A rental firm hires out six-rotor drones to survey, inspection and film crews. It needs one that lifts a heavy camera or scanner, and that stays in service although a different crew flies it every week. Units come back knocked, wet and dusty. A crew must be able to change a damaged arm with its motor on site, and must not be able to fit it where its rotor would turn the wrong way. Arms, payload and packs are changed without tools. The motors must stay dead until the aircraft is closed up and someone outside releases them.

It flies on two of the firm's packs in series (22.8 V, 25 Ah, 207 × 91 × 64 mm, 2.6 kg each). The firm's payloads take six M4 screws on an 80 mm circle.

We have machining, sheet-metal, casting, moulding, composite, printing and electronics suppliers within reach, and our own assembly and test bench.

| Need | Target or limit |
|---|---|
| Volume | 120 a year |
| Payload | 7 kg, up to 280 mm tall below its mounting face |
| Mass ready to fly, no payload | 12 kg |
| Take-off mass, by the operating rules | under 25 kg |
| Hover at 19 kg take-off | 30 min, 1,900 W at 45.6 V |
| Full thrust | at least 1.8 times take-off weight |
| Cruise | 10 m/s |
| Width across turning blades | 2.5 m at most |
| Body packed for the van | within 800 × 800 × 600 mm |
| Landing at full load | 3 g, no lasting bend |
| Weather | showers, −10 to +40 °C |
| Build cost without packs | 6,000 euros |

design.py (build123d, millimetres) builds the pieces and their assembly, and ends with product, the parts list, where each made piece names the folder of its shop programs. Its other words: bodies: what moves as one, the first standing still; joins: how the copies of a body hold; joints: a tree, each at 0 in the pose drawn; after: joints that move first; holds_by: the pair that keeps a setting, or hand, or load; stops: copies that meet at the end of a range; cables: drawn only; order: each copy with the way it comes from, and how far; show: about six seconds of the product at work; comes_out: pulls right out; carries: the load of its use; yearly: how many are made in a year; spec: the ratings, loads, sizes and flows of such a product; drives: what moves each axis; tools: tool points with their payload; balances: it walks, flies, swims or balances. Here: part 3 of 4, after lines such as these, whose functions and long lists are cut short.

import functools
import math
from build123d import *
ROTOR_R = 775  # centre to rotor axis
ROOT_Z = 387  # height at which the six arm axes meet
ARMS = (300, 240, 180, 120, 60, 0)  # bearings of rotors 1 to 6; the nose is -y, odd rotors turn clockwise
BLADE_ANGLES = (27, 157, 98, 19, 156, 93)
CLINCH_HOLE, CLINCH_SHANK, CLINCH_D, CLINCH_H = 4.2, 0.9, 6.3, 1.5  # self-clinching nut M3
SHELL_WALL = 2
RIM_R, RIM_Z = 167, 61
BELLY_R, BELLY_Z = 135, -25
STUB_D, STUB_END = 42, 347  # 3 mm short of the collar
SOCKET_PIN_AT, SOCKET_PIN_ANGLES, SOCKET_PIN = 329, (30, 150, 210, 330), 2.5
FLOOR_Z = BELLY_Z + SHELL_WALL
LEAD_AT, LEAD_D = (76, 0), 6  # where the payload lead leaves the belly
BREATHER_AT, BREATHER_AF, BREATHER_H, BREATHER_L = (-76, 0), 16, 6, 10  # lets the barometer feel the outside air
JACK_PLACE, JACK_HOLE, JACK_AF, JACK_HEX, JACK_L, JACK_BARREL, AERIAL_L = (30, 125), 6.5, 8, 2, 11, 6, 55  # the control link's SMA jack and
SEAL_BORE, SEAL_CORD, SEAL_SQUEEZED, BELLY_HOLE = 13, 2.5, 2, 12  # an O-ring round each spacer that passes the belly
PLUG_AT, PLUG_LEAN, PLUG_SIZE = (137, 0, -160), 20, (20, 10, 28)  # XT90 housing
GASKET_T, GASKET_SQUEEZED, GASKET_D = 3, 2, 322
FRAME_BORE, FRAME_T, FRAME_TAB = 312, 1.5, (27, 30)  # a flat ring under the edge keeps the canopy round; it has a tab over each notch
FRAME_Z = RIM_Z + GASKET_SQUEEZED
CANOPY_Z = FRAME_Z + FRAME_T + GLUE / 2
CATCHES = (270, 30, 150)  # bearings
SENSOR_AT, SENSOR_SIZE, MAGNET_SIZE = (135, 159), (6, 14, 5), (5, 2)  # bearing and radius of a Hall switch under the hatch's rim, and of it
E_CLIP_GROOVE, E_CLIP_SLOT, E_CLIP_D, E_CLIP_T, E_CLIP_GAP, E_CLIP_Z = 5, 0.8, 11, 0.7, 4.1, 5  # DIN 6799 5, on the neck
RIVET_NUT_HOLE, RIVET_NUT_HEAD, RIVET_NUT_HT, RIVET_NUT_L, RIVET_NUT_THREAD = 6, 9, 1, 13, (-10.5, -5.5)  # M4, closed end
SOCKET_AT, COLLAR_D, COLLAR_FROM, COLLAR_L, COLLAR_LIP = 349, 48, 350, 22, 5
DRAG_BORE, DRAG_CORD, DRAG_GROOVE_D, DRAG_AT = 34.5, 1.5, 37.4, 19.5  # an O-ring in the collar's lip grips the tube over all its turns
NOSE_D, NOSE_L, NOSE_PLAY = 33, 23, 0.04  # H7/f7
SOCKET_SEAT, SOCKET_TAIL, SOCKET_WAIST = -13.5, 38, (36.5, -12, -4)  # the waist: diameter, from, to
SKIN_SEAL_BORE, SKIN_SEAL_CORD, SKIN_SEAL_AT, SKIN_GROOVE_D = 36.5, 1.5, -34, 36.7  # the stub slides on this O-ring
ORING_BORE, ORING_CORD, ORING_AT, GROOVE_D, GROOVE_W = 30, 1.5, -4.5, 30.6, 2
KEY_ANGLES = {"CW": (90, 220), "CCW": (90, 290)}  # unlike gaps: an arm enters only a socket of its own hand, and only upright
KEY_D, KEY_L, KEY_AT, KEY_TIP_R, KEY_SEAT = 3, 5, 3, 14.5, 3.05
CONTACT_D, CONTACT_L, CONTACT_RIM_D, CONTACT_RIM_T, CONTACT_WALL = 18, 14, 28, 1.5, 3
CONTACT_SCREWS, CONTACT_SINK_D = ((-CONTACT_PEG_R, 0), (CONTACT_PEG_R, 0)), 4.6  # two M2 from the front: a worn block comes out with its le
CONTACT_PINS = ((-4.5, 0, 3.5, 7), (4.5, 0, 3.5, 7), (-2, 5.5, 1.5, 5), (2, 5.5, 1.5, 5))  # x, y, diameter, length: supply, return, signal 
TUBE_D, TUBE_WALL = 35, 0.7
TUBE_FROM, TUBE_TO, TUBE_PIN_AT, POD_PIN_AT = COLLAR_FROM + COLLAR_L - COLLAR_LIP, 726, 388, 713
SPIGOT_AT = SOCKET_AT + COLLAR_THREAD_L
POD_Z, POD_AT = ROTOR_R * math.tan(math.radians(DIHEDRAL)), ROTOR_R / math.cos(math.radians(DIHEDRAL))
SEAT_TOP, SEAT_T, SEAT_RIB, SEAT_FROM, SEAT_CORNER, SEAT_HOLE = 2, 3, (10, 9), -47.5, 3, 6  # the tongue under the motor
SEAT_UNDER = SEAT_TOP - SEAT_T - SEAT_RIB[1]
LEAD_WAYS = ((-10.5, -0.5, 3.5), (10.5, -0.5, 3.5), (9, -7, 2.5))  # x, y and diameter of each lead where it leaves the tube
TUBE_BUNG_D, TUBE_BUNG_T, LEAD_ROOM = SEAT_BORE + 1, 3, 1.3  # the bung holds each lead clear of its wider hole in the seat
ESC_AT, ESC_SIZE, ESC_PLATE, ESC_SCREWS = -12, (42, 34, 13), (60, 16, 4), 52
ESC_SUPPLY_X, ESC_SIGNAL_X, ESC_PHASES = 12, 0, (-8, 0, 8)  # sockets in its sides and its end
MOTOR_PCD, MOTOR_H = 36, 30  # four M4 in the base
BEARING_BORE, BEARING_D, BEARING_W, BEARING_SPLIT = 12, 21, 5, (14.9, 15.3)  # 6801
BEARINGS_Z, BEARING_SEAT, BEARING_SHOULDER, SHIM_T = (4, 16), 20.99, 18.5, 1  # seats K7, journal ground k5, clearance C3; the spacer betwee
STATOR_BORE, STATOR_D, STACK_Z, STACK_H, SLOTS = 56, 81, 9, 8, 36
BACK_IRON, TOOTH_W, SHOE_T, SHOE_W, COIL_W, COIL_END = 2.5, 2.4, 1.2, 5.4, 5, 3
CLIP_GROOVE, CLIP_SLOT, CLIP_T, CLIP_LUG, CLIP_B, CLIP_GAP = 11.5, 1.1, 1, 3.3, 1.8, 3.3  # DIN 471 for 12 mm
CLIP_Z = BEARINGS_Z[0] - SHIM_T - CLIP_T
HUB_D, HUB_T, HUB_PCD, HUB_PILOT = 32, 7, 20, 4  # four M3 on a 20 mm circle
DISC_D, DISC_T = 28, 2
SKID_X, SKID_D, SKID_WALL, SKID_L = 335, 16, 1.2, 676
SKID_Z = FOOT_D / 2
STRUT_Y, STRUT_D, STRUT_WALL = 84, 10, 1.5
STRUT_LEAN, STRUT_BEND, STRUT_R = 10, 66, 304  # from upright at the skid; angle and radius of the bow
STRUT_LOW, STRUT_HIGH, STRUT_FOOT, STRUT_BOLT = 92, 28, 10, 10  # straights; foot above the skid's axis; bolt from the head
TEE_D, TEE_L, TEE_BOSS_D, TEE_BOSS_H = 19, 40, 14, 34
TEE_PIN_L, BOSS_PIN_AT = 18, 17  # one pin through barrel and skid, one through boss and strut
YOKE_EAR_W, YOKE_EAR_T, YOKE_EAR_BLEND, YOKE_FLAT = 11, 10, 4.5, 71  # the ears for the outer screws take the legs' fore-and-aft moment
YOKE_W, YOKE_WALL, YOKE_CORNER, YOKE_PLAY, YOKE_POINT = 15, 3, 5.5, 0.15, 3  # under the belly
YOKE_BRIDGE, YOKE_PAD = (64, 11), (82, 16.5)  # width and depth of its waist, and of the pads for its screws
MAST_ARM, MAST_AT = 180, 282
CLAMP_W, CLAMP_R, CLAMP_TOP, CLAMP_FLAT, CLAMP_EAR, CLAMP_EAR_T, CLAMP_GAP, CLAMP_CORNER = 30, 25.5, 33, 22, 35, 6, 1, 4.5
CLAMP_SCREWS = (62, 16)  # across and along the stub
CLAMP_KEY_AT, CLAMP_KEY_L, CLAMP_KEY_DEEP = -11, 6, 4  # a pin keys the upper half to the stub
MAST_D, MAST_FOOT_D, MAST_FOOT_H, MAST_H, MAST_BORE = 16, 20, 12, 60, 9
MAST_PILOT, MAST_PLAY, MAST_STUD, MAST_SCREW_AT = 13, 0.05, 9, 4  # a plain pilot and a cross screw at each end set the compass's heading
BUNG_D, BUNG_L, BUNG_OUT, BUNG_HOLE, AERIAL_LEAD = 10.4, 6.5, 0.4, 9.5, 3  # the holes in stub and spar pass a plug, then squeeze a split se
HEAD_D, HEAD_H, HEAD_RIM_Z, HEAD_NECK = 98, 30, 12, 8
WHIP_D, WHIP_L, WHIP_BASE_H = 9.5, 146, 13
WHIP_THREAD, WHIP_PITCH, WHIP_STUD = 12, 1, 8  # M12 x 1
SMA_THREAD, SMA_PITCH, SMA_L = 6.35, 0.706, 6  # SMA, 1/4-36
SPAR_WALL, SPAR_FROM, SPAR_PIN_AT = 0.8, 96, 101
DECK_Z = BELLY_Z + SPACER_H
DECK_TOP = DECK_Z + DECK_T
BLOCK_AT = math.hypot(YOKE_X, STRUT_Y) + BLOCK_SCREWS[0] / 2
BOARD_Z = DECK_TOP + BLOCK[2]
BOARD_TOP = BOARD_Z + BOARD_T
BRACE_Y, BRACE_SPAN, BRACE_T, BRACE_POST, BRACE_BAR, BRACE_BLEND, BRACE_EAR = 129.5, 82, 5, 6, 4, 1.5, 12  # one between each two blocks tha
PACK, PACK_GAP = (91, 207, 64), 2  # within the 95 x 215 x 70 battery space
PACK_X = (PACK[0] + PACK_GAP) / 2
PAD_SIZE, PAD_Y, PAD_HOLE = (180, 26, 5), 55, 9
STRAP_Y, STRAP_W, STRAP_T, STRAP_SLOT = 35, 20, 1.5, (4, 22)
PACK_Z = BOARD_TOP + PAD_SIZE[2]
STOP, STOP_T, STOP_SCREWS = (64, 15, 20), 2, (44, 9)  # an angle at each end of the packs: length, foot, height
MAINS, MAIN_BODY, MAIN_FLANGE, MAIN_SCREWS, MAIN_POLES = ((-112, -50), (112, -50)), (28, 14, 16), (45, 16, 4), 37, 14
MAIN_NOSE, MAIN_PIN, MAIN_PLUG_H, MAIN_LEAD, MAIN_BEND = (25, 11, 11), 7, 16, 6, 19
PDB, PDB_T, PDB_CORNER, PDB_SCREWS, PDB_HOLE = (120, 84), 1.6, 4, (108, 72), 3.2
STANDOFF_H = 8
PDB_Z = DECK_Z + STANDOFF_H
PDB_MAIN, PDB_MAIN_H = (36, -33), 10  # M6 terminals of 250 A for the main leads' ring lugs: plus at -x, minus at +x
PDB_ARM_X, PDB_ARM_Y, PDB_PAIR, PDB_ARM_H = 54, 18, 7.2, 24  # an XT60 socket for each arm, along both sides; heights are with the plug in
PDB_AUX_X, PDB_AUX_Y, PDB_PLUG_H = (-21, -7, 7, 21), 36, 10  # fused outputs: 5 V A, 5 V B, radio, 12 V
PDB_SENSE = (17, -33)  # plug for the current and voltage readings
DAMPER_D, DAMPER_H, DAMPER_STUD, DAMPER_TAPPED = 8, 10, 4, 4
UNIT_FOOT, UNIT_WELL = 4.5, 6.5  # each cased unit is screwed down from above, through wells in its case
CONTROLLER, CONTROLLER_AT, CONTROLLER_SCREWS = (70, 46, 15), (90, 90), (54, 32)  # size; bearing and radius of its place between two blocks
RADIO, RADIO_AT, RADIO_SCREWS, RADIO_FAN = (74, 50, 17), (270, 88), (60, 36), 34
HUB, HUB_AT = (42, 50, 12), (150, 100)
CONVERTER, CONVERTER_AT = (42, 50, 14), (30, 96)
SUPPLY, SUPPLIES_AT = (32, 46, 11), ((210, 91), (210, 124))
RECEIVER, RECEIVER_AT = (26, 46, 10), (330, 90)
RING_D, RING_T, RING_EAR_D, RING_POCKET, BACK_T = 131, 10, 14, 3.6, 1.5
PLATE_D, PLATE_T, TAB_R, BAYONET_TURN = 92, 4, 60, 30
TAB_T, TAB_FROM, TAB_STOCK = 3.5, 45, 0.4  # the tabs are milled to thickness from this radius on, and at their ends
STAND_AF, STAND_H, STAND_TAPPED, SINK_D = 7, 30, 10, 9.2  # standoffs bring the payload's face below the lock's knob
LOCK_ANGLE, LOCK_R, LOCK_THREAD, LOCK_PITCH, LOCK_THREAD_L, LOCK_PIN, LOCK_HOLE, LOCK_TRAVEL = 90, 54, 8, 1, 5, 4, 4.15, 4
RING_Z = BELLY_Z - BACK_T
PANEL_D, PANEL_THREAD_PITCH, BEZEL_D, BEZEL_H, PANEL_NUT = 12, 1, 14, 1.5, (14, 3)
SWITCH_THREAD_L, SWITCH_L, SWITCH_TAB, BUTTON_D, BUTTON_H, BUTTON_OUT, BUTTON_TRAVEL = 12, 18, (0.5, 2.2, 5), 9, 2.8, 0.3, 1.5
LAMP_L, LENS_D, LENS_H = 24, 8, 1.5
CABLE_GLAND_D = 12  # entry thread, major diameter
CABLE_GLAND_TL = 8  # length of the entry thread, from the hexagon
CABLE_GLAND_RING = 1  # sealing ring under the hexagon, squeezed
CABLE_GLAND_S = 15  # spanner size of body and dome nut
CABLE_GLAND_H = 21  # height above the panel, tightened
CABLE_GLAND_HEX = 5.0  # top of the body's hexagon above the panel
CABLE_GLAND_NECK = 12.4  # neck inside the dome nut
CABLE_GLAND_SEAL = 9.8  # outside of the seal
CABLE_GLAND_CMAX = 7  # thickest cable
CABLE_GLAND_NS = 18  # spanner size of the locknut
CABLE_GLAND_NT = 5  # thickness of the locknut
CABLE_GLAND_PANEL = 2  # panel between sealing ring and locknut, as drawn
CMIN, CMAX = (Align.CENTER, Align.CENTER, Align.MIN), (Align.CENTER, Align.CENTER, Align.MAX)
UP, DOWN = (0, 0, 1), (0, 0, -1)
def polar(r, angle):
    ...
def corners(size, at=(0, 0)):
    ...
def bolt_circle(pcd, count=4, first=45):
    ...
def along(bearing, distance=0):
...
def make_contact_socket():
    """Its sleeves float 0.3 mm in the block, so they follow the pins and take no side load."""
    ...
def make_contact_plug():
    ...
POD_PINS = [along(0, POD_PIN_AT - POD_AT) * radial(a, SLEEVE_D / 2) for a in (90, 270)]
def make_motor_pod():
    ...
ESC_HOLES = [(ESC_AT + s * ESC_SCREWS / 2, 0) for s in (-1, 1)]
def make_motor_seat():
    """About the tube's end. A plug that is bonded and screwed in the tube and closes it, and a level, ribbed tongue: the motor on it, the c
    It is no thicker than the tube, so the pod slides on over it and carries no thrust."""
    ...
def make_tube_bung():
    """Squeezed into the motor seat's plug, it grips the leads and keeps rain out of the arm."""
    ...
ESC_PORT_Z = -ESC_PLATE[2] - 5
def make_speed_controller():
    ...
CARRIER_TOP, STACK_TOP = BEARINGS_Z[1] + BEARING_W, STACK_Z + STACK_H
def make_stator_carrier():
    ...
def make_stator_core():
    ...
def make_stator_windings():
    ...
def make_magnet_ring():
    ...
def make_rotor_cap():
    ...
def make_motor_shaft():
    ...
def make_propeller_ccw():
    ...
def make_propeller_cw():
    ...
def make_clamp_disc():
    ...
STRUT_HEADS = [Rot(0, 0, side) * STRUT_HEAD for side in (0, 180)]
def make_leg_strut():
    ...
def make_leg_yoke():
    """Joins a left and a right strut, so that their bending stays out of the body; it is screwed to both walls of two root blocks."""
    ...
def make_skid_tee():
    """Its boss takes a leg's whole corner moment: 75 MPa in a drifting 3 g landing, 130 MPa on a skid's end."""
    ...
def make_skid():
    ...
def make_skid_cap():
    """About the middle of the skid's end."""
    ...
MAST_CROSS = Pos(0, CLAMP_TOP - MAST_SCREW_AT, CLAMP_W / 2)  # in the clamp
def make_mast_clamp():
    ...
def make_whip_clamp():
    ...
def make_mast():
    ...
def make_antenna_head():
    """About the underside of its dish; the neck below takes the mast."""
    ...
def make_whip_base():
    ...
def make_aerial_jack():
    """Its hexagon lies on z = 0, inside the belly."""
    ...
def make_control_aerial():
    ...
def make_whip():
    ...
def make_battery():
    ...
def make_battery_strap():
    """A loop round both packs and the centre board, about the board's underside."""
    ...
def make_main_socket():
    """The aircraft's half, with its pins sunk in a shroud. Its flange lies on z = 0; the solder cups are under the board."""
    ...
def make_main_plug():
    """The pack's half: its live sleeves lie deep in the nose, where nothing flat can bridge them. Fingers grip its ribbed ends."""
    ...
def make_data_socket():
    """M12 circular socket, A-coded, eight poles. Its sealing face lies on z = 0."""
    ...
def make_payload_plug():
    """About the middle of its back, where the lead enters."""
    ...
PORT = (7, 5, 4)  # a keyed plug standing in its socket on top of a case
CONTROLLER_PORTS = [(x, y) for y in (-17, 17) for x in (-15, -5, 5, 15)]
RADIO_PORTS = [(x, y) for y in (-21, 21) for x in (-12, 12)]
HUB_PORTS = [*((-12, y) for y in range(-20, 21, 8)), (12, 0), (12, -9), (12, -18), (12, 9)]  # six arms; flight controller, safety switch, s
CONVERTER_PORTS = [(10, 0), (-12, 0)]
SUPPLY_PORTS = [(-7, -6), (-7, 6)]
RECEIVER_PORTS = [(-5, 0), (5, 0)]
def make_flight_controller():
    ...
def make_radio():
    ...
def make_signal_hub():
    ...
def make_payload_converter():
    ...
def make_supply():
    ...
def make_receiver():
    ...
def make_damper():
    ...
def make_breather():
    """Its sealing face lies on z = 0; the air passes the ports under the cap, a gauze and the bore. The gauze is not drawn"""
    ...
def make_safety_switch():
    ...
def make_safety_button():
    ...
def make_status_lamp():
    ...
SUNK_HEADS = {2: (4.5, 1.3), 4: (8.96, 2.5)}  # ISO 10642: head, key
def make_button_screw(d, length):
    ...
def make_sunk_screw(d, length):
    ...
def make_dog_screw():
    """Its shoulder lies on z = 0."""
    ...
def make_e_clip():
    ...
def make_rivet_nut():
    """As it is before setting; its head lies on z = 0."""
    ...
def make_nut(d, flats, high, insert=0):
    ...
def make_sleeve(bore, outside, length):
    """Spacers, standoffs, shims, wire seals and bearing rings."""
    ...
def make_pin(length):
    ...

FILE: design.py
def make_clinch_nut():
    with BuildPart() as nut:
        Cylinder(CLINCH_D / 2, CLINCH_H, align=CMIN)
        Cylinder(CLINCH_HOLE / 2, CLINCH_SHANK, align=CMAX)
        Hole(3 / 2)
    return nut.part


def make_o_ring(bore, cord):
    with BuildPart() as ring:
        Torus((bore + cord) / 2, cord / 2)
    return ring.part


def make_circlip():
    inner, across = CLIP_GROOVE / 2, CLIP_GAP
    with BuildPart() as clip:
        with BuildSketch():
            with Locations((0, 0.2 * CLIP_B)):
                Circle(inner + 0.8 * CLIP_B)
            with Locations((-across, -0.6 * inner), (across, -0.6 * inner)):
                Rectangle(CLIP_LUG, inner + CLIP_LUG, align=(Align.CENTER, Align.MAX))
            Circle(inner + CLIP_LUG, mode=Mode.INTERSECT)
            Circle(inner, mode=Mode.SUBTRACT)
            Rectangle(CLIP_GAP, inner + 2 * CLIP_LUG, align=(Align.CENTER, Align.MAX), mode=Mode.SUBTRACT)
            with Locations((-across, -6.6), (across, -6.6)):
                Circle(1.7 / 2, mode=Mode.SUBTRACT)  # for the pliers
        extrude(amount=CLIP_T)
    return clip.part


def cable_gland_helper(s, z, h):
    with BuildPart() as hexagon:
        with Locations((0, 0, z)):
            Cylinder(0.578 * s, h, align=(Align.CENTER, Align.CENTER, Align.MIN))
        chamfer(hexagon.faces().sort_by(Axis.Z)[-1].edges(), 0.05 * s)
        with BuildSketch(Plane.XY.offset(z)):
            RegularPolygon(s / 2, 6, major_radius=False)
        extrude(amount=h, mode=Mode.INTERSECT)
    return hexagon.part


def make_cable_gland_body():
    r, top, end = CABLE_GLAND_D / 2, 0.66 * CABLE_GLAND_H, CABLE_GLAND_RING - CABLE_GLAND_TL
    with BuildPart() as body:
        add(cable_gland_helper(CABLE_GLAND_S, CABLE_GLAND_RING, CABLE_GLAND_HEX - CABLE_GLAND_RING))
        with BuildSketch(Plane.XZ):  # entry thread below, neck for the dome nut above
            Polygon((0, end), (r - 0.7, end), (r, end + 0.7), (r, CABLE_GLAND_RING + 0.5), (CABLE_GLAND_NECK / 2, CABLE_GLAND_RING + 0.5), (CABLE_GLAND_NECK / 2, top), (0, top), align=None)
        revolve(axis=Axis.Z)
        with BuildSketch(Plane.XZ):  # cable bore, and the pocket of the seal
            Polygon((0, -CABLE_GLAND_TL - 1), (CABLE_GLAND_CMAX / 2 + 0.4, -CABLE_GLAND_TL - 1), (CABLE_GLAND_CMAX / 2 + 0.4, CABLE_GLAND_HEX), (CABLE_GLAND_SEAL / 2, CABLE_GLAND_HEX), (CABLE_GLAND_SEAL / 2, top + 1), (0, top + 1), align=None)
        revolve(axis=Axis.Z, mode=Mode.SUBTRACT)
    return body.part

def make_cable_gland_seal():
    with BuildPart() as seal:
        with BuildSketch(Plane.XZ):
            Polygon((CABLE_GLAND_CMAX / 2, CABLE_GLAND_HEX), (CABLE_GLAND_SEAL / 2 - 0.05, CABLE_GLAND_HEX), (CABLE_GLAND_SEAL / 2 - 0.05, 0.7 * CABLE_GLAND_H), (CABLE_GLAND_CMAX / 2 + 0.6, 0.93 * CABLE_GLAND_H), (CABLE_GLAND_CMAX / 2, 0.93 * CABLE_GLAND_H), align=None)
        revolve(axis=Axis.Z)
        with BuildSketch():  # the sealing ring under the hexagon
            Circle(CABLE_GLAND_S / 2)
            Circle(CABLE_GLAND_D / 2 + 0.1, mode=Mode.SUBTRACT)
        extrude(amount=CABLE_GLAND_RING)
    return seal.part


def make_cable_gland_dome_nut():
    low, mouth = CABLE_GLAND_HEX + 1, CABLE_GLAND_CMAX / 2 + 0.7
    with BuildPart() as nut:
        add(cable_gland_helper(CABLE_GLAND_S, low, 0.64 * CABLE_GLAND_H - low))
        with BuildSketch(Plane.XZ):  # the rounded dome
            with BuildLine():
                Polyline((0, low), (0.48 * CABLE_GLAND_S, low), (0.48 * CABLE_GLAND_S, 0.7 * CABLE_GLAND_H))
                RadiusArc((0.48 * CABLE_GLAND_S, 0.7 * CABLE_GLAND_H), (mouth + 0.5, CABLE_GLAND_H), -0.42 * CABLE_GLAND_S)
                Polyline((mouth + 0.5, CABLE_GLAND_H), (0, CABLE_GLAND_H), (0, low))
            make_face()
        revolve(axis=Axis.Z)
        with BuildSketch(Plane.XZ):  # thread, then the cone that squeezes the seal
            Polygon((0, low - 1), (CABLE_GLAND_NECK / 2 + 0.05, low - 1), (CABLE_GLAND_NECK / 2 + 0.05, 0.67 * CABLE_GLAND_H), (CABLE_GLAND_SEAL / 2, 0.7 * CABLE_GLAND_H + 0.1), (mouth, 0.93 * CABLE_GLAND_H), (mouth, CABLE_GLAND_H + 1), (0, CABLE_GLAND_H + 1), align=None)
        revolve(axis=Axis.Z, mode=Mode.SUBTRACT)
    return nut.part


def make_cable_gland_locknut():
    with BuildPart() as nut:
        add(cable_gland_helper(CABLE_GLAND_NS, CABLE_GLAND_PANEL, CABLE_GLAND_NT), rotation=(180, 0, 0))
        Cylinder(CABLE_GLAND_D / 2 + 0.05, 4 * CABLE_GLAND_H, mode=Mode.SUBTRACT)
    return nut.part


# ======== Places

BODY = Pos(0, 0, ROOT_Z)
FLIP = Rot(180, 0, 0)
PODS = [BODY * Rot(0, 0, a) * Pos(ROTOR_R, 0, POD_Z) for a in ARMS]
MOTORS = [pod * Pos(0, 0, SEAT_TOP) for pod in PODS]
ROTORS = [motor * Rot(0, 0, blade - a + 45) for motor, blade, a in zip(MOTORS, BLADE_ANGLES, ARMS)]
PROPS = [rotor * Pos(0, 0, MOTOR_H) * Rot(0, 0, -45) for rotor in ROTORS]
HANDS = [("CW", "CCW")[k % 2] for k in range(len(ARMS))]
KEY_PINS = [BODY * along(a, SOCKET_AT) * radial(b, KEY_TIP_R, KEY_AT) for a, hand in zip(ARMS, HANDS) for b in KEY_ANGLES[hand]]
TUBE_PINS = [BODY * along(a, TUBE_PIN_AT) * radial(b, TUBE_D / 2) for a in ARMS for b in (0, 180)]
SPAR_PINS = [BODY * along(a, SPAR_PIN_AT) * radial(90, TUBE_D / 2) for a in ARMS]
CONTACT_FACES = [face for a in ARMS for face in (BODY * along(a, SOCKET_AT + SOCKET_SEAT + CONTACT_RIM_T), BODY * along(a, SPIGOT_AT - NOSE_L - CONTACT_RIM_T) * FLIP)]
CATCH_PLACES = [BODY * seat * Pos(0, 0, RIVET_NUT_HT) for seat in CATCH_SEATS]
SKIDS = [Rot(0, 0, side) * Pos(SKID_X, 0, SKID_Z) for side in (0, 180)]
STRUTS = [skid * Pos(0, y, 0) for skid in SKIDS for y in (-STRUT_Y, STRUT_Y)]
TEES = [strut * Rot(0, -STRUT_LEAN, 0) for strut in STRUTS]
FEET = [skid * Rot(turn, 0, 0) * Pos(0, 0, SKID_L / 2) for skid in SKIDS for turn in (90, -90)]
YOKES = [BODY * Pos(0, 0, BELLY_Z) * place for place in YOKE_PLACES]
STRUT_BOLTS = [BODY * Pos(0, y, BELLY_Z) * head * radial(90, YOKE_W / 2, STRUT_BOLT) for head in STRUT_HEADS for y in (-STRUT_Y, STRUT_Y)]
SWITCH, LAMP = (BODY * seat for seat in PANEL_SEATS)
SENSOR, MAGNET = (BODY * spot(*SENSOR_AT) * Pos(0, 0, z) for z in (RIM_Z - SHELL_WALL, FRAME_Z + FRAME_T))
CLAMPS = [BODY * along(MAST_ARM, MAST_AT) * Rot(0, 0, turn) for turn in (0, 180)]
MAST, WHIP = (clamp * radial(90, CLAMP_TOP) for clamp in CLAMPS)
MAST_BOLTS = CLAMPS[0] * MAST_CROSS, MAST * radial(180, MAST_FOOT_D / 2, MAST_H + MAST_SCREW_AT)
CLAMP_BOLTS = [clamp * Pos(x, CLAMP_GAP / 2 + CLAMP_EAR_T, z) * Rot(-90, 0, 0) for clamp in CLAMPS for x, z in corners(CLAMP_SCREWS) if x > 0]
PLATE_Z = RING_Z - RING_POCKET + TAB_T - PLATE_T
LOCK = BODY * Pos(*polar(LOCK_R, LOCK_ANGLE), RING_Z - RING_T) * FLIP
GLAND, BREATHER, DATA, JACK = (BODY * Pos(*at, BELLY_Z) * FLIP for at in (LEAD_AT, BREATHER_AT, DATA_AT, JACK_AT))
PLUG = BODY * Pos(*PLUG_AT) * Rot(0, -PLUG_LEAN, 0)
MAIN_PLACES = [BODY * Pos(x, y, BOARD_TOP) * Rot(0, 0, math.copysign(90, x)) for x, y in MAINS]


def on_arms(distance):
    return [BODY * along(a, distance) for a in ARMS]


def in_body(points, z, turn=Location()):
    return [BODY * Pos(x, y, z) * turn for x, y in points]


def on_deck(bearing, radius, lift=0):
    return BODY * spot(bearing, radius) * Pos(0, 0, DECK_TOP + lift)


if __name__ == "__main__":
    socket, socket_ccw, spigot, spigot_ccw = make_arm_socket(), make_arm_socket_ccw(), make_arm_spigot(), make_arm_spigot_ccw()
    block, spar, collar, tube, tube_bung, pod = make_root_block(), make_arm_spar(), make_collar(), make_arm_tube(), make_tube_bung(), make_motor_pod()
    contact_socket, contact_plug, skin_seal = make_contact_socket(), make_contact_plug(), make_o_ring(SKIN_SEAL_BORE, SKIN_SEAL_CORD)
    key, tee_pin, boss_pin, dog_screw, e_clip = make_pin(KEY_L), make_pin(TEE_PIN_L), make_pin(TEE_BOSS_D), make_dog_screw(), make_e_clip()
    nose_seal, drag_ring, belly_seal = make_o_ring(ORING_BORE, ORING_CORD), make_o_ring(DRAG_BORE, DRAG_CORD), make_o_ring(SEAL_BORE, SEAL_CORD)
    seat, esc, carrier, cap, shaft = make_motor_seat(), make_speed_controller(), make_stator_carrier(), make_rotor_cap(), make_motor_shaft()
    core, windings, magnets, circlip = make_stator_core(), make_stator_windings(), make_magnet_ring(), make_circlip()
    inner_ring, outer_ring = make_sleeve(BEARING_BORE, BEARING_SPLIT[0], BEARING_W), make_sleeve(BEARING_SPLIT[1], BEARING_D, BEARING_W)
    shim, bearing_spacer = (make_sleeve(BEARING_BORE + 0.05, BEARING_SPLIT[0], length) for length in (SHIM_T, BEARINGS_Z[1] - BEARINGS_Z[0] - BEARING_W))
    prop_cw, prop_ccw, disc = make_propeller_cw(), make_propeller_ccw(), make_clamp_disc()
    strut, yoke, tee, skid, foot = make_leg_strut(), make_leg_yoke(), make_skid_tee(), make_skid(), make_skid_cap()
    catch, rivet_nut, post, spacer, pad, stop = make_canopy_catch(), make_rivet_nut(), make_deck_post(), make_deck_spacer(), make_battery_pad(), make_pack_stop()
    battery, strap, main_socket, main_plug = make_battery(), make_battery_strap(), make_main_socket(), make_main_plug()
    supply, damper, standoff, stand = make_supply(), make_damper(), make_sleeve(3, CLINCH_HOLE, STANDOFF_H), make_nut(4, STAND_AF, STAND_H)
    m3x6, m3x8, m3x12, m3x16, m3x20, m3x25 = (make_button_screw(3, length) for length in (6, 8, 12, 16, 20, 25))
    m4x8, m4x25, m4x30 = (make_button_screw(4, length) for length in (8, 25, 30))
    socket_screw, contact_screw, sunk = make_button_screw(SOCKET_PIN, 4), make_sunk_screw(2, 5), make_sunk_screw(4, 10)
    clinch, lock_nut, panel_nut = make_clinch_nut(), make_nut(3, 5.5, 2.4, 4), make_nut(CABLE_GLAND_D, CABLE_GLAND_NS, CABLE_GLAND_NT)
    bung, bezel_nut, stop_pad, brace = make_sleeve(AERIAL_LEAD, BUNG_D, BUNG_L), make_nut(PANEL_D, *PANEL_NUT), make_stop_pad(), make_frame_brace()
    assembly = Compound(children=[
        BODY * make_body_shell(),  # Body shell-1
        BODY * Pos(0, 0, CANOPY_Z) * make_canopy(),  # Canopy-1
        BODY * Pos(0, 0, FRAME_Z) * make_canopy_frame(),  # Canopy frame-1
        *[p * catch for p in CATCH_PLACES],  # Canopy catch
        *[p * Pos(0, 0, E_CLIP_Z) * e_clip for p in CATCH_PLACES],  # Catch clip
        *[BODY * p * rivet_nut for p in CATCH_SEATS],  # Rivet nut
        BODY * Pos(0, 0, FRAME_Z - GASKET_T) * make_canopy_gasket(),  # Canopy gasket-1
        SENSOR * make_canopy_sensor(),  # Canopy sensor-1
        MAGNET * make_canopy_magnet(),  # Canopy magnet-1
        SWITCH * make_safety_switch(),  # Safety switch-1
        SWITCH * make_safety_button(),  # Safety button-1
        SWITCH * Pos(0, 0, -SHELL_WALL) * FLIP * bezel_nut,  # Safety switch nut-1
        LAMP * make_status_lamp(),  # Status lamp-1
        LAMP * Pos(0, 0, -SHELL_WALL) * FLIP * bezel_nut,  # Status lamp nut-1
        *[p * spacer for p in in_body(BELLY_HOLES, BELLY_Z)],  # Deck spacer
        *[p * belly_seal for p in in_body(BELLY_HOLES, FLOOR_Z + SEAL_SQUEEZED / 2)],  # Belly seal
        BODY * Pos(0, 0, DECK_Z) * make_avionics_deck(),  # Avionics deck-1
        *[p * clinch for p in in_body(DECK_NUTS, DECK_Z, FLIP)],  # Deck nut
        *[p * post for p in in_body(PAYLOAD_HOLES, DECK_TOP)],  # Deck post
        *[on_deck(a, BLOCK_AT) * block for a in ARMS],  # Root block
        *[BODY * p * Pos(0, BRACE_T / 2, DECK_TOP) * Rot(90, 0, 0) * brace for p in BRACES],  # Frame brace
        *[p * m3x8 for p in in_body(FRAME_HOLES, DECK_Z, FLIP) + in_body(PLAIN_HOLES, BOARD_TOP)],  # Block screw
        *[p * m3x25 for p in in_body(PINCH_HOLES, BOARD_TOP)],  # Pinch screw
        *[p * spar for p in on_arms(SPAR_FROM)],  # Arm spar
        *[p * dog_screw for p in SPAR_PINS],  # Spar screw
        BODY * Pos(0, 0, BOARD_Z) * make_centre_board(),  # Centre board-1
        *[p * clinch for p in in_body(BOARD_NUTS, BOARD_Z, FLIP)],  # Board nut
        *[p * m4x8 for p in in_body(PAYLOAD_HOLES, BOARD_TOP)],  # Board screw
        BODY * Pos(0, 0, PDB_Z) * make_distribution_board(),  # Distribution board-1
        *[p * standoff for p in in_body(corners(PDB_SCREWS), DECK_Z)],  # Circuit standoff
        *[p * m3x6 for p in in_body(corners(PDB_SCREWS), PDB_Z + PDB_T)],  # Circuit screw
        *[p * damper for p in in_body(DAMPERS, DECK_TOP)],  # Damper
        on_deck(*CONTROLLER_AT, DAMPER_H) * make_flight_controller(),  # Flight controller-1
        on_deck(*RADIO_AT) * make_radio(),  # Radio-1
        on_deck(*HUB_AT) * make_signal_hub(),  # Signal hub-1
        on_deck(*CONVERTER_AT) * make_payload_converter(),  # Payload converter-1
        *[on_deck(*at) * supply for at in SUPPLIES_AT],  # Avionics supply
        on_deck(*RECEIVER_AT) * make_receiver(),  # Receiver-1
        *[p * m3x8 for p in in_body(DAMPERS, DECK_TOP + DAMPER_H + UNIT_FOOT) + in_body(UNIT_HOLES, DECK_TOP + UNIT_FOOT) + in_body(MAIN_HOLES, BOARD_TOP + MAIN_FLANGE[2])],  # Unit screw
        *[p * main_socket for p in MAIN_PLACES],  # Main socket
        *[p * Pos(0, 0, MAIN_FLANGE[2]) * main_plug for p in MAIN_PLACES],  # Main plug
        *[BODY * Pos(0, 0, BOARD_TOP) * p * stop for p in STOPS],  # Pack stop
        *[BODY * Pos(0, 0, BOARD_TOP) * p * Rot(90, 0, 0) * stop_pad for p in STOPS],  # Stop pad
        *[p * m3x6 for p in in_body(STOP_HOLES, BOARD_TOP + STOP_T)],  # Stop screw
        *[BODY * Rot(0, 0, a) * Pos(0, PAD_Y, BOARD_TOP) * pad for a in (0, 180)],  # Battery pad
        *[BODY * Pos(x, 0, PACK_Z) * battery for x in (-PACK_X, PACK_X)],  # Battery
        *[BODY * Pos(0, y, BOARD_Z) * strap for y in (-STRAP_Y, STRAP_Y)],  # Battery strap
        GLAND * make_cable_gland_body(),  # Cable gland body-1
        GLAND * make_cable_gland_seal(),  # Cable gland seal-1
        GLAND * make_cable_gland_dome_nut(),  # Cable gland dome nut-1
        GLAND * Pos(0, 0, CABLE_GLAND_PANEL - SHELL_WALL) * make_cable_gland_locknut(),  # Cable gland locknut-1
        BREATHER * make_breather(),  # Breather-1
        BREATHER * Pos(0, 0, -SHELL_WALL) * FLIP * panel_nut,  # Breather nut-1
        DATA * make_data_socket(),  # Data socket-1
        DATA * Pos(0, 0, -SHELL_WALL) * FLIP * panel_nut,  # Data socket nut-1
        JACK * Pos(0, 0, -SHELL_WALL) * FLIP * make_aerial_jack(),  # Aerial jack-1
        JACK * make_nut(SMA_THREAD, JACK_AF, JACK_HEX),  # Aerial jack nut-1
        JACK * Pos(0, 0, JACK_L - SHELL_WALL - SMA_L) * make_control_aerial(),  # Control aerial-1
        PLUG * make_payload_plug(),  # Payload plug-1
        BODY * Pos(0, 0, RING_Z) * make_bayonet_back(),  # Bayonet back-1
        BODY * Pos(0, 0, RING_Z) * make_bayonet_ring(),  # Bayonet ring-1
        BODY * Pos(0, 0, PLATE_Z) * make_payload_plate(),  # Payload plate-1
        *[p * stand for p in in_body(PLATE_HOLES, PLATE_Z, FLIP)],  # Payload standoff
        *[p * sunk for p in in_body(PLATE_HOLES, PLATE_Z + PLATE_T - (SINK_D - SUNK_HEADS[4][0]) / 2)],  # Standoff screw
        LOCK * make_lock_body(),  # Lock body-1
        LOCK * make_lock_pin(),  # Lock pin-1
        *[p * yoke for p in YOKES],  # Leg yoke
        *[p * m4x30 for p in in_body(YOKE_HOLES, BELLY_Z - YOKE_PAD[1], FLIP)],  # Yoke screw
        *[p * m4x25 for p in in_body(EAR_HOLES, BELLY_Z - YOKE_EAR_T, FLIP)],  # Ear screw
        *[p * strut for p in STRUTS],  # Leg strut
        *[p * m3x20 for p in STRUT_BOLTS],  # Strut bolt
        *[p * Pos(0, 0, -YOKE_W) * FLIP * lock_nut for p in STRUT_BOLTS],  # Strut nut
        *[p * tee for p in TEES],  # Skid tee
        *[p * radial(0, -TEE_PIN_L / 2) * tee_pin for p in TEES],  # Tee pin
        *[p * radial(0, -TEE_BOSS_D / 2, BOSS_PIN_AT) * boss_pin for p in TEES],  # Strut pin
        *[p * Rot(90, 0, 0) * skid for p in SKIDS],  # Skid
        *[p * foot for p in FEET],  # Skid cap
        *[BODY * p * Pos(0, 0, BUNG_OUT - BUNG_L) * bung for p in MAST_WAYS],  # Wire seal
        CLAMPS[0] * make_mast_clamp(),  # Mast clamp-1
        CLAMPS[1] * make_whip_clamp(),  # Whip clamp-1
        BODY * CLAMP_KEY * Pos(0, 0, CLAMP_KEY_DEEP - CLAMP_KEY_L) * make_pin(CLAMP_KEY_L),  # Clamp pin-1
        *[p * m3x12 for p in CLAMP_BOLTS],  # Clamp screw
        MAST * make_mast(),  # Mast-1
        MAST_BOLTS[0] * m3x12,  # Mast screw-1
        MAST * Pos(0, 0, MAST_H + HEAD_NECK) * make_antenna_head(),  # Antenna head-1
        MAST_BOLTS[1] * m3x6,  # Head screw-1
        WHIP * make_whip_base(),  # Whip base-1
        WHIP * Pos(0, 0, WHIP_BASE_H) * make_whip(),  # Whip-1
        *[p * socket for p in on_arms(SOCKET_AT)[0::2]],  # Arm socket
        *[p * socket_ccw for p in on_arms(SOCKET_AT)[1::2]],  # Arm socket CCW
        *[p * at * socket_screw for p in on_arms(SOCKET_AT) for at in SOCKET_SCREWS],  # Socket screw
        *[p * skin_seal for p in on_arms(SOCKET_AT + SKIN_SEAL_AT)],  # Stub seal
        *[p * contact_socket for p in on_arms(SOCKET_AT + SOCKET_SEAT)],  # Contact socket
        *[p * Pos(x, y, (SUNK_HEADS[2][0] - CONTACT_SINK_D) / 2) * contact_screw for p in CONTACT_FACES for x, y in CONTACT_SCREWS],  # Contact screw
        *[p * key for p in KEY_PINS],  # Key pin
        *[p * spigot for p in on_arms(SPIGOT_AT)[0::2]],  # Arm spigot
        *[p * spigot_ccw for p in on_arms(SPIGOT_AT)[1::2]],  # Arm spigot CCW
        *[p * contact_plug for p in on_arms(SPIGOT_AT - NOSE_L)],  # Contact plug
        *[p * nose_seal for p in on_arms(SPIGOT_AT + ORING_AT)],  # Nose seal
        *[p * collar for p in on_arms(COLLAR_FROM)],  # Collar
        *[p * drag_ring for p in on_arms(COLLAR_FROM + DRAG_AT)],  # Drag ring
        *[p * tube for p in on_arms(TUBE_FROM)],  # Arm tube
        *[p * m3x6 for p in TUBE_PINS],  # Tube screw
        *[p * seat for p in on_arms(TUBE_TO)],  # Motor seat
        *[p * tube_bung for p in on_arms(TUBE_TO - TUBE_BUNG_T)],  # Tube bung
        *[p * pod for p in PODS],  # Motor pod
        *[p * at * m3x6 for p in PODS for at in POD_PINS],  # Pod screw
        *[p * Pos(ESC_AT, 0, SEAT_UNDER) * esc for p in PODS],  # Speed controller
        *[p * Pos(x, y, SEAT_UNDER - ESC_PLATE[2]) * FLIP * m3x12 for p in PODS for x, y in ESC_HOLES],  # Controller screw
        *[p * Pos(x, y, -SEAT_T) * FLIP * m4x8 for p in MOTORS for x, y in bolt_circle(MOTOR_PCD)],  # Motor screw
        *[p * carrier for p in MOTORS],  # Stator carrier
        *[p * core for p in MOTORS],  # Stator core
        *[p * windings for p in MOTORS],  # Stator windings
        *[p * Pos(0, 0, z) * outer_ring for p in MOTORS for z in BEARINGS_Z],  # Bearing outer ring
        *[p * Pos(0, 0, z) * inner_ring for p in ROTORS for z in BEARINGS_Z],  # Bearing inner ring
        *[p * Pos(0, 0, BEARINGS_Z[0] + BEARING_W) * bearing_spacer for p in ROTORS],  # Bearing spacer
        *[p * Pos(0, 0, z) * shim for p in ROTORS for z in (BEARINGS_Z[0] - SHIM_T, CARRIER_TOP)],  # Shim
        *[p * Pos(0, 0, CLIP_Z) * circlip for p in ROTORS],  # Circlip
        *[p * shaft for p in ROTORS],  # Motor shaft
        *[p * cap for p in ROTORS],  # Rotor cap
        *[p * magnets for p in ROTORS],  # Magnet ring
        *[p * prop_cw for p in PROPS[0::2]],  # Propeller CW
        *[p * prop_ccw for p in PROPS[1::2]],  # Propeller CCW
        *[p * Pos(0, 0, HUB_T) * disc for p in PROPS],  # Clamp disc
        *[p * Pos(x, y, HUB_T + DISC_T) * m3x16 for p in PROPS for x, y in bolt_circle(HUB_PCD)],  # Propeller screw
    ])


# ======== The product


def point(place, x=0, y=0, z=0):
    return [round(v, 3) for v in (place * Pos(x, y, z)).position]


def way(place, x=0, y=0, z=1):
    return [round(v, 5) for v in ((place * Pos(x, y, z)).position - place.position).normalized()]


def names(piece, k=0, each=1):
    """The copies of a piece in the k-th set of so many."""
    return [f"{piece}-{k * each + i + 1}" for i in range(each)]


def on_arm(piece, k):
    """The copy of a piece on the k-th arm; sockets and spigots come in two hands."""
    return f"{piece}{('', ' CCW')[k % 2]}-{k // 2 + 1}" if piece in ("Arm socket", "Arm spigot") else f"{piece}-{k + 1}"


def made(folder, material, finish, **more):
    return {"folder": folder, "material": material, "finish": finish, **more}


def bought(name, material, finish, grams, **more):
    return {"bought": name, "material": material, "finish": finish, "grams": grams, **more}


def thread(male, d, pitch, low, high, at=(0, 0)):
    return {"male": male, "d": d, "pitch": pitch, "from": [*at, low], "to": [*at, high]}


def put(copies, direction, travel):
    return {"put": copies, "from": list(direction), "travel": travel}


def put_each(copies, places, travel):
    """Screws and pins, each along its own axis."""
    return [put([name], way(at), travel) for name, at in zip(copies, places)]


def group(name, steps, direction, travel):
    """What is built aside, and then put in as one."""
    return [{"group": name, "steps": steps}, put([f"@{name}"], direction, travel)]


BEND = 3.05  # a cable's bend radius, in diameters


def cable(d, finish, *points):
    """A cable in straight runs between the points, with each corner rounded."""
    spots = [Vector(*p) for p in points]
    runs = [(b - a).normalized() for a, b in zip(spots, spots[1:])]
    through = [(spots[0], runs[0])]
    for corner, into, out in zip(spots[1:], runs, runs[1:]):
        reach = max(d, BEND * d * math.tan(math.radians(into.get_angle(out)) / 2))
        through += [(corner - into * reach, into), (corner + out * reach, out)]
    through.append((spots[-1], runs[-1]))
    return {"d": d, "finish": finish, "through": [["frame", [round(v, 2) for v in p], [round(v, 3) for v in h]] for p, h in through]}


def inside(*points):
    return [point(BODY, *p) for p in points]


def rising(x, y, z, to):
    """A lead's end in an upright plug, and the corner over it."""
    return inside((x, y, z), (x, y, to))


def port(size, at, plug, to, lift=0):
    return rising(*plan(spot(*at), [plug])[0], DECK_TOP + lift + size[2] + PORT[2] - 0.5, to)


LOW, MIDDLE, HIGH, POWER = 10.5, 15, 21.2, 17.4  # the heights at which leads cross between deck and centre board
PDB_TOP = PDB_Z + PDB_T
RED, BLACK, WHITE = "red rubber", "black rubber", "white plastic"


def to_controller(k):
    return port(CONTROLLER, CONTROLLER_AT, CONTROLLER_PORTS[k], HIGH, DAMPER_H)[::-1]


def aux_plug(k):
    return rising(PDB_AUX_X[k], PDB_AUX_Y, PDB_TOP + PDB_PLUG_H - 0.5, LOW)

SIGNAL_WAYS = (  # from the hub to each spar's mouth, between the post and the arms' plugs
    ((-50, 36, MIDDLE), (-20, 16, MIDDLE), (12, -40, MIDDLE)), ((-50, 31, MIDDLE), (-24, 6, MIDDLE), (-24, -24, MIDDLE)), ((-66, 14, MIDDLE),),
    ((-52, 63, MIDDLE), (-24, 54, LOW)), ((-48, 38.5, MIDDLE), (8, 44, MIDDLE), (30, 48, LOW)), ((-50, 33.5, MIDDLE), (-10, 14, MIDDLE), (34, -9, POWER), (62, -9, POWER)))


def arm_cables(k):
    """Supply and signal from the body through a spar to its contacts, on through the tube to the controller, and its three phases."""
    bearing, pod, axis = ARMS[k], PODS[k], BODY * along(ARMS[k])
    side, row = (round(1.2 * v) for v in polar(1, bearing))
    inner, outer = SOCKET_AT + SOCKET_SEAT - CONTACT_L, SPIGOT_AT - NOSE_L + CONTACT_L
    found = []
    for (x, y, _, _), (way_x, way_y, d), colour in zip(CONTACT_PINS, LEAD_WAYS, (RED, BLACK)):
        s = math.copysign(1, x)
        plug = point(BODY, side * PDB_ARM_X, row * PDB_ARM_Y + side * s * PDB_PAIR / 2, POWER)  # the leads leave their plug's cap sideways
        gate = [point(BODY * spot(bearing, 62), 0, s * PDB_PAIR / 2, POWER)] if row else []
        found.append(cable(d, colour, plug, *gate, point(axis, s * PDB_PAIR / 2, 10, SPAR_FROM), point(axis, x, y, 200), point(axis, x, y, inner)))
        found.append(cable(d, colour, point(axis, x, y, outer), point(axis, x, y, TUBE_PIN_AT + 30), point(axis, way_x, way_y, TUBE_TO - 40), point(axis, way_x, way_y, TUBE_TO + 10),
                           *(point(pod, ESC_AT + u, s * v, z) for u, v, z in ((ESC_SUPPLY_X - 18, 36, -14), (ESC_SUPPLY_X, 36, SEAT_UNDER + ESC_PORT_Z), (ESC_SUPPLY_X, ESC_SIZE[1] / 2, SEAT_UNDER + ESC_PORT_Z)))))
    y, (way_x, way_y, d) = CONTACT_PINS[2][1], LEAD_WAYS[2]
    plug = HUB_PORTS[(2, 4, 5, 0, 1, 3)[k]]
    found.append(cable(d, WHITE, *port(HUB, HUB_AT, plug, MIDDLE), *inside(*SIGNAL_WAYS[k]), point(axis, -8, 2, 84), point(axis, -10, y, 190), point(axis, 0, y, 260), point(axis, 0, y, inner)))
    found.append(cable(d, WHITE, point(axis, 0, y, outer), point(axis, 0, y, TUBE_PIN_AT + 30), point(axis, 0, way_y, TUBE_TO - 90), point(axis, way_x, way_y, TUBE_TO - 40), point(axis, way_x, way_y, TUBE_TO + 7),
                       *(point(pod, ESC_AT + u, v, SEAT_UNDER + ESC_PORT_Z) for u, v in ((-20, 28), (ESC_SIGNAL_X, 28), (ESC_SIGNAL_X, ESC_SIZE[1] / 2)))))
    low, ring = SEAT_UNDER + ESC_PORT_Z, SEAT_TOP + STACK_Z - COIL_END - 0.5
    return found + [cable(2.5, BLACK, point(pod, ESC_AT + ESC_SIZE[0] / 2, y, low), point(pod, 33, y, low), point(pod, 33, y, ring)) for y in ESC_PHASES]


MAIN_Z = BOARD_TOP - MAIN_BODY[2] + 3.5  # the main sockets' solder cups
MAIN_X, MAIN_Y = MAINS[1][0] - MAIN_BODY[1] / 2, MAINS[1][1]


def main_cables(k):
    """A pack's two leads loop round its corner, with slack to lift the plug clear; its socket's rear pole goes to a terminal of the distribution board."""
    side, top, front = 2 * k - 1, BOARD_TOP + MAIN_FLANGE[2] + MAIN_PLUG_H - 1, -PACK[1] / 2
    found = []
    for s, colour, (start, turn, low, high) in zip((-1, 1), (BLACK, RED) if side < 0 else (RED, BLACK), ((72, 112, 46, 46), (61, 101, 38, 40))):
        pole, loop = MAIN_Y + s * MAIN_POLES / 2, front - MAIN_BEND - 1
        found.append(cable(MAIN_LEAD, colour, *inside((side * start, front, low), (side * start, loop, low), (side * turn, loop, high), (side * turn, pole - 25, top + MAIN_BEND)),
                           *rising(MAINS[k][0], pole, top, top + MAIN_BEND)[::-1]))
    pole, lug = MAIN_Y + MAIN_POLES / 2, PDB_TOP + PDB_MAIN_H + MAIN_LEAD / 2
    return [*found, cable(MAIN_LEAD, (RED, BLACK)[k], *inside((side * MAIN_X, pole, MAIN_Z), (side * 72, pole, MAIN_Z), (side * 52, PDB_MAIN[1], lug), (side * PDB_MAIN[0], PDB_MAIN[1], lug)))]


def into_spar(side):
    """From the mast (1) or the whip (-1) through its seal and the spar's wall, and a short way along the spar."""
    return [point(BODY * along(MAST_ARM), 0, side * 9, at) for at in (MAST_AT, 240)]


def to_panel(seat, depth, plug, shift):
    """From the back of switch or lamp, under the left rear spar, to the hub."""
    return cable(2.5, WHITE, point(seat, z=-depth), point(seat, z=-depth - 12), *inside((-45, 142 + shift, -12), (-78, 124 + shift, -12), (-112 - shift, 96, -4), (-104 - shift, 82, LOW)),
                 *port(HUB, HUB_AT, HUB_PORTS[plug], LOW)[::-1])


DATA_TOP = BELLY_Z + BREATHER_L
SERIES_Y = MAIN_Y - MAIN_POLES / 2
BODY_CABLES = [
    cable(MAIN_LEAD, RED, *inside((-MAIN_X, SERIES_Y, MAIN_Z), (-90, SERIES_Y, MAIN_Z), (-70, -62, MAIN_Z), (70, -62, MAIN_Z), (90, SERIES_Y, MAIN_Z), (MAIN_X, SERIES_Y, MAIN_Z))),  # from the left pack's minus to the right pack's plus
    cable(3, RED, *aux_plug(0), *inside((-68, 34, LOW), (-70, -16, LOW)), *port(SUPPLY, SUPPLIES_AT[0], SUPPLY_PORTS[0], 7.5)[::-1]),
    cable(3, RED, *aux_plug(1), *inside((-22, 30, LOW), (-64, 30.5, LOW), (-66, -26, LOW), (-88, -32, 7.5)), *port(SUPPLY, SUPPLIES_AT[1], SUPPLY_PORTS[0], 7.5)[::-1]),
    cable(3, RED, *aux_plug(2), *inside((4, 14, LOW + 1), (4, -50, 7.5)), *port(RADIO, RADIO_AT, RADIO_PORTS[3], MIDDLE + 1)[::-1]),
    cable(3, RED, *aux_plug(3), *inside((50, 41, LOW), (70, 50, LOW)), *port(CONVERTER, CONVERTER_AT, CONVERTER_PORTS[0], LOW + 0.5)[::-1]),
    cable(3, BLACK, *port(SUPPLY, SUPPLIES_AT[0], SUPPLY_PORTS[1], 7.5), *inside((-50, -30, LOW), (-24, -26, LOW), (-20, 4, LOW), (-10, 40, HIGH - 1), (-10, 70, HIGH)), *to_controller(5)),
    cable(3, BLACK, *port(SUPPLY, SUPPLIES_AT[1], SUPPLY_PORTS[1], 8), *inside((-62, -58, 5), (-40, -57, 5), (-20, -46, LOW), (-14, 4, LOW), (-6, 40, HIGH - 1), (-6, 80, HIGH)), *to_controller(6)),
    cable(2.5, WHITE, *rising(*PDB_SENSE, PDB_TOP + PDB_PLUG_H - 0.5, LOW), *inside((17, 6, LOW), (17, 40, HIGH)), *to_controller(0)),
    cable(2.5, WHITE, *port(HUB, HUB_AT, HUB_PORTS[6], LOW), *inside((-72, 62, HIGH), (-40, 66, HIGH + 1)), *to_controller(4)),
    to_panel(SWITCH, SWITCH_L + SWITCH_TAB[2], 7, 3), to_panel(LAMP, LAMP_L, 8, 0),
    cable(2.5, WHITE, point(SENSOR, z=-SENSOR_SIZE[2]), point(SENSOR, z=MIDDLE - RIM_Z + SHELL_WALL), *port(HUB, HUB_AT, HUB_PORTS[9], MIDDLE)[::-1]),  # down past the centre board's edge
    cable(2.5, WHITE, *port(RADIO, RADIO_AT, RADIO_PORTS[0], HIGH), *inside((-2, -48, HIGH), (2, 90, HIGH)), *to_controller(3)),
    cable(2.5, WHITE, *port(RECEIVER, RECEIVER_AT, RECEIVER_PORTS[0], 7), *inside((50, -30, LOW), (24, -26, LOW), (22, 4, LOW), (11, 40, HIGH), (9, 72, HIGH)), *to_controller(1)),
    cable(2.5, WHITE, *rising(DATA_AT[0], DATA_AT[1] + 2, DATA_TOP, 0), *inside((80, -56, 2), (42, -56, 2), (24, -44, 6), (9, 4, LOW), (6, 40, HIGH), (5, 82, HIGH)), *to_controller(2)),  # the payload's control
    cable(2.5, WHITE, *rising(DATA_AT[0], DATA_AT[1] - 2, DATA_TOP, 0), *inside((80, -60, 2), (56, -59, 2), (40, -66, 5)), *port(RADIO, RADIO_AT, RADIO_PORTS[2], 17)[::-1]),  # its video
    cable(2, BLACK, *rising(*JACK_AT, FLOOR_Z + JACK_HEX + JACK_BARREL, 5), *inside((96, 34, 5), (86, 24, 5), (86, -24, 5)), *port(RECEIVER, RECEIVER_AT, RECEIVER_PORTS[1], 5)[::-1]),
    cable(AERIAL_LEAD, BLACK, point(MAST, z=MAST_H + MAST_STUD + 1), *into_spar(1), point(BODY * along(MAST_ARM), 10, 5, 200), *inside((-82, -9, 7), (-72, 30, 17.5), (-60, 60, 17.5), (-36, 60, 13), (-24, 74, 13), (-23, 92, HIGH)), *to_controller(7)),
    cable(AERIAL_LEAD, BLACK, point(WHIP, z=-WHIP_STUD), *into_spar(-1), *inside((-84, 0, -2), (-66, -28, 1), (-60, -58, 1), (-32, -58, 6), (-10, -76, MIDDLE)), *port(RADIO, RADIO_AT, RADIO_PORTS[1], MIDDLE)[::-1]),
    cable(LEAD_D, BLACK, *port(CONVERTER, CONVERTER_AT, CONVERTER_PORTS[1], 19.4), *inside((*LEAD_AT, 19.4), (*LEAD_AT, -64)), point(PLUG, z=30), point(PLUG)),
]


def motor_steps(k):
    lower, upper = zip(names("Bearing outer ring", k, 2), names("Bearing inner ring", k, 2))
    low_shim, high_shim = names("Shim", k, 2)
    rotor = [{"put": names("Rotor cap", k)}, put(names("Motor shaft", k), UP, 35), put(names("Magnet ring", k), DOWN, 25), put([high_shim], DOWN, 25)]
    # The cap is warmed to 160 C for its shaft, and takes the magnet ring once it is cold.
    # The lower inner ring stands on a sleeve while the rotor goes in, so the press runs through the spacer and not through the balls.
    return [{"put": names("Stator carrier", k)}, put(list(lower), DOWN, 12), put(names("Bearing spacer", k), UP, 15), put(list(upper), UP, 8),
            put(names("Stator core", k) + names("Stator windings", k), UP, 20), *group(f"rotor {k + 1}", rotor, UP, 25), put([low_shim], DOWN, 6), put(names("Circlip", k), DOWN, 6)]


def arm_steps(k):
    out, back = way(along(ARMS[k])), way(along(ARMS[k]), z=-1)
    collar = [{"put": names("Collar", k)}, put(names("Drag ring", k), out, 6)]
    spigot = [{"put": [on_arm("Arm spigot", k)]}, put(names("Contact plug", k), back, 20), put(names("Contact screw", 2 * k + 1, 2), back, 8), put(names("Nose seal", k), back, 25)]
    seat = [{"put": names("Motor seat", k)}, put(names("Tube bung", k), back, 25)]
    return [{"put": names("Arm tube", k)}, *group(f"collar {k + 1}", collar, back, 10), *group(f"spigot {k + 1}", spigot, back, 90), *put_each(names("Tube screw", k, 2), TUBE_PINS[2 * k:], 10),
            *group(f"seat {k + 1}", seat, out, 25), put(names("Motor pod", k), out, 110), *put_each(names("Pod screw", k, 2), POD_PINS_PLACED[2 * k:], 10),
            *group(f"motor {k + 1}", motor_steps(k), UP, 35), put(names("Motor screw", k, 4), DOWN, 45), put(names("Speed controller", k), DOWN, 30), put(names("Controller screw", k, 2), DOWN, 35)]


def spar_steps(k):
    """A spar with its socket and leads slides in through a stub, into its root block; with its screws slack it comes out the same way."""
    out, back = way(along(ARMS[k])), way(along(ARMS[k]), z=-1)
    spar = [{"put": [on_arm("Arm socket", k)]}, *put_each(names("Key pin", k, 2), KEY_PINS[2 * k:], 10), put(names("Stub seal", k), back, 8), put(names("Arm spar", k), back, 25),
            put(names("Contact socket", k), out, 45), put(names("Contact screw", 2 * k, 2), out, 32)]
    return [*group(f"spar {k + 1}", spar, out, STUB_END - SPAR_FROM + 5), *put_each(names("Socket screw", k, 4), SOCKET_PINS[4 * k:], 12), put(names("Spar screw", k), way(SPAR_PINS[k]), 10)]


def leg_steps(k):
    struts, tees = names("Leg strut", k, 2), names("Skid tee", k, 2)
    steps = [{"put": names("Skid", k)}, *(put([tee], way(SKIDS[k], 0, s, 0), 280) for tee, s in zip(tees, (-1, 1))), put(names("Tee pin", k, 2), way(TEES[2 * k], 1, 0, 0), 25),
             *put_each(names("Skid cap", k, 2), FEET[2 * k:], 25), put(struts, way(TEES[2 * k]), 30), put(names("Strut pin", k, 2), way(TEES[2 * k], 1, 0, 0), 20)]
    return [*group(f"leg {k + 1}", steps, way(STRUT_HEADS[k]), 45),
            put(names("Strut bolt", k, 2), way(STRUT_BOLTS[2 * k]), 24), put(names("Strut nut", k, 2), way(STRUT_BOLTS[2 * k], z=-1), 8)]


POD_PINS_PLACED = [pod * at for pod in PODS for at in POD_PINS]
UNIT_SCREW_NAMES = names("Unit screw", 0, len(DECK_NUTS) + len(MAIN_HOLES))
BLOCK_SCREW_NAMES = names("Block screw", 0, len(FRAME_HOLES) + len(PLAIN_HOLES))
PAYLOAD_PLATE = ["Payload plate-1", *names("Payload standoff", 0, len(PLATE_HOLES)), *names("Standoff screw", 0, len(PLATE_HOLES))]
ORDER = [
    {"put": ["Body shell-1"]}, put(names("Rivet nut", 0, len(CATCHES)), UP, 30),
    put(["Cable gland body-1", "Cable gland seal-1", "Cable gland dome nut-1"], DOWN, 12), put(["Cable gland locknut-1"], UP, 90),
    put(["Breather-1", "Data socket-1"], DOWN, 14), put(["Breather nut-1", "Data socket nut-1", "Aerial jack-1"], UP, 90), put(["Aerial jack nut-1"], DOWN, 12),
    put(["Safety switch-1", "Safety button-1"], way(SWITCH), 28), put(["Status lamp-1"], way(LAMP), 28),
    {"put": ["Safety switch nut-1", "Status lamp nut-1"], "path": [[28 * v for v in way(SWITCH, z=-1)], [0, -45, 0], [0, 0, 70]]},
    {"put": ["Canopy sensor-1"], "path": [[0, 0, -8], [25, -25, 0], [0, 0, 70]]},
    *group("deck", [
        {"put": ["Avionics deck-1"]}, put(names("Deck nut", 0, len(DECK_NUTS)), DOWN, 4), put(names("Circuit standoff", 0, 4), DOWN, 10),
        put(names("Root block", 0, len(ARMS)) + names("Frame brace", 0, len(BRACES)), UP, 10), put(BLOCK_SCREW_NAMES[:len(FRAME_HOLES)], DOWN, 10),
        put(names("Deck spacer", 0, len(BELLY_HOLES)), DOWN, 5), put(names("Belly seal", 0, len(BELLY_HOLES)), DOWN, 10),
        put(["Distribution board-1"], UP, 50), put(names("Circuit screw", 0, 4), UP, 10), put(names("Damper", 0, 4), UP, 8),
        put(["Flight controller-1", "Radio-1", "Signal hub-1", "Payload converter-1", "Receiver-1", *names("Avionics supply", 0, 2)], UP, 50), put(UNIT_SCREW_NAMES[:len(DECK_NUTS)], UP, 25)], UP, 95),
    put(names("Leg yoke", 0, 2), DOWN, 20), put(names("Yoke screw", 0, len(YOKE_HOLES)) + names("Ear screw", 0, len(EAR_HOLES)), DOWN, 35),
    *group("bayonet", [
        {"put": ["Bayonet ring-1"]},
        *group("payload plate", [{"put": PAYLOAD_PLATE[:1]}, put(names("Standoff screw", 0, len(PLATE_HOLES)), UP, 12), put(names("Payload standoff", 0, len(PLATE_HOLES)), DOWN, 10)], UP, 40),
        put(["Bayonet back-1"], UP, 5), put(["Lock body-1", "Lock pin-1"], DOWN, 12)], DOWN, 20),
    put(names("Deck post", 0, len(PAYLOAD_HOLES)), UP, 100),
    *(step for k in range(6) for step in spar_steps(k)),
    *leg_steps(0), *leg_steps(1),
    # Mast and whip are built on their clamp halves first; then each lead's plug is passed into the stub, and a split seal is closed round the lead.
    put(["Wire seal-1"], way(MAST), 10), put(["Wire seal-2"], way(WHIP), 10),
    *group("mast", [{"put": ["Mast clamp-1"]}, put(["Clamp pin-1"], way(WHIP), 8), put(["Mast-1"], way(MAST), 12), put(["Antenna head-1"], way(MAST), 12),
                    *put_each(["Mast screw-1", "Head screw-1"], MAST_BOLTS, 15)], way(MAST), 30),
    *group("whip", [{"put": ["Whip clamp-1"]}, put(["Whip base-1"], way(WHIP), 12)], way(WHIP), 30),
    put(names("Clamp screw", 0, 2), way(MAST), 16), put(names("Clamp screw", 1, 2), way(WHIP), 16),
    put(["Whip-1"], way(WHIP), 12), put(["Control aerial-1"], DOWN, 12), put(["Payload plug-1"], way(PLUG, z=-1), 20),
    # The main leads are soldered to their sockets on the bench; their ring lugs, like all plugs and fuses, are reached through the board's window.
    *group("tray", [{"put": ["Centre board-1"]}, put(names("Board nut", 0, len(BOARD_NUTS)), DOWN, 4), put([*names("Main socket", 0, 2), *names("Pack stop", 0, 2), *names("Battery pad", 0, 2)], UP, 20),
                    put([*UNIT_SCREW_NAMES[len(DECK_NUTS):], *names("Stop screw", 0, len(STOP_HOLES))], UP, 25), *put_each(names("Stop pad", 0, 2), [stop * Rot(90, 0, 0) for stop in STOPS], 10)], UP, 65),
    put([*names("Board screw", 0, len(PAYLOAD_HOLES)), *BLOCK_SCREW_NAMES[len(FRAME_HOLES):], *names("Pinch screw", 0, len(PINCH_HOLES))], UP, 50),
    *(step for k in range(6) for step in group(f"arm {k + 1}", arm_steps(k), way(along(ARMS[k])), 45)),
    put([*names("Propeller CW", 0, 3), *names("Propeller CCW", 0, 3)], UP, 30), put(names("Clamp disc", 0, 6), UP, 10), put(names("Propeller screw", 0, 24), UP, 20),
    put(names("Battery", 0, 2), UP, 60), {"put": names("Battery strap", 0, 2), "in_place": "tied"}, put(names("Main plug", 0, 2), UP, 60),
    *group("lid", [{"put": ["Canopy frame-1"]}, put(["Canopy magnet-1"], UP, 5), put(["Canopy-1"], UP, 10), put(["Canopy gasket-1"], DOWN, 5), put(names("Canopy catch", 0, len(CATCHES)), UP, 30),
                   *(put([clip], way(at, 1, 0, 0), 12) for clip, at in zip(names("Catch clip", 0, len(CATCHES)), CATCH_PLACES))], UP, 40),
]

PROPELLERS = [f"Propeller {hand}-{k // 2 + 1}" for k, hand in enumerate(HANDS)]
ROTOR_PARTS = (("Rotor cap", 1), ("Magnet ring", 1), ("Motor shaft", 1), ("Bearing inner ring", 2), ("Bearing spacer", 1), ("Shim", 2), ("Circlip", 1), ("Clamp disc", 1), ("Propeller screw", 4))
# Every joint from root block to motor is metal on metal. The tubes' end fittings are bonded with epoxy on the bench and pinned; a spar with its socket is a spare part.
ARM_JOINS = (("Arm spar", "Root block", "clamp"), ("Arm socket", "Arm spar", "glue"), ("Arm spigot", "Arm tube", "glue"), ("Motor seat", "Arm tube", "glue"), ("Tube bung", "Motor seat", "press"),
             ("Stator core", "Stator carrier", "glue"), ("Magnet ring", "Rotor cap", "glue"), ("Motor shaft", "Rotor cap", "press"))
ALUMINIUM, STRONG_ALUMINIUM, SHEET, STAINLESS, SPRING_TUBE = "aluminium 6061-T6", "aluminium 7075-T6", "aluminium 5052-H32", "stainless steel 303", "alloy steel 42CrMo4"
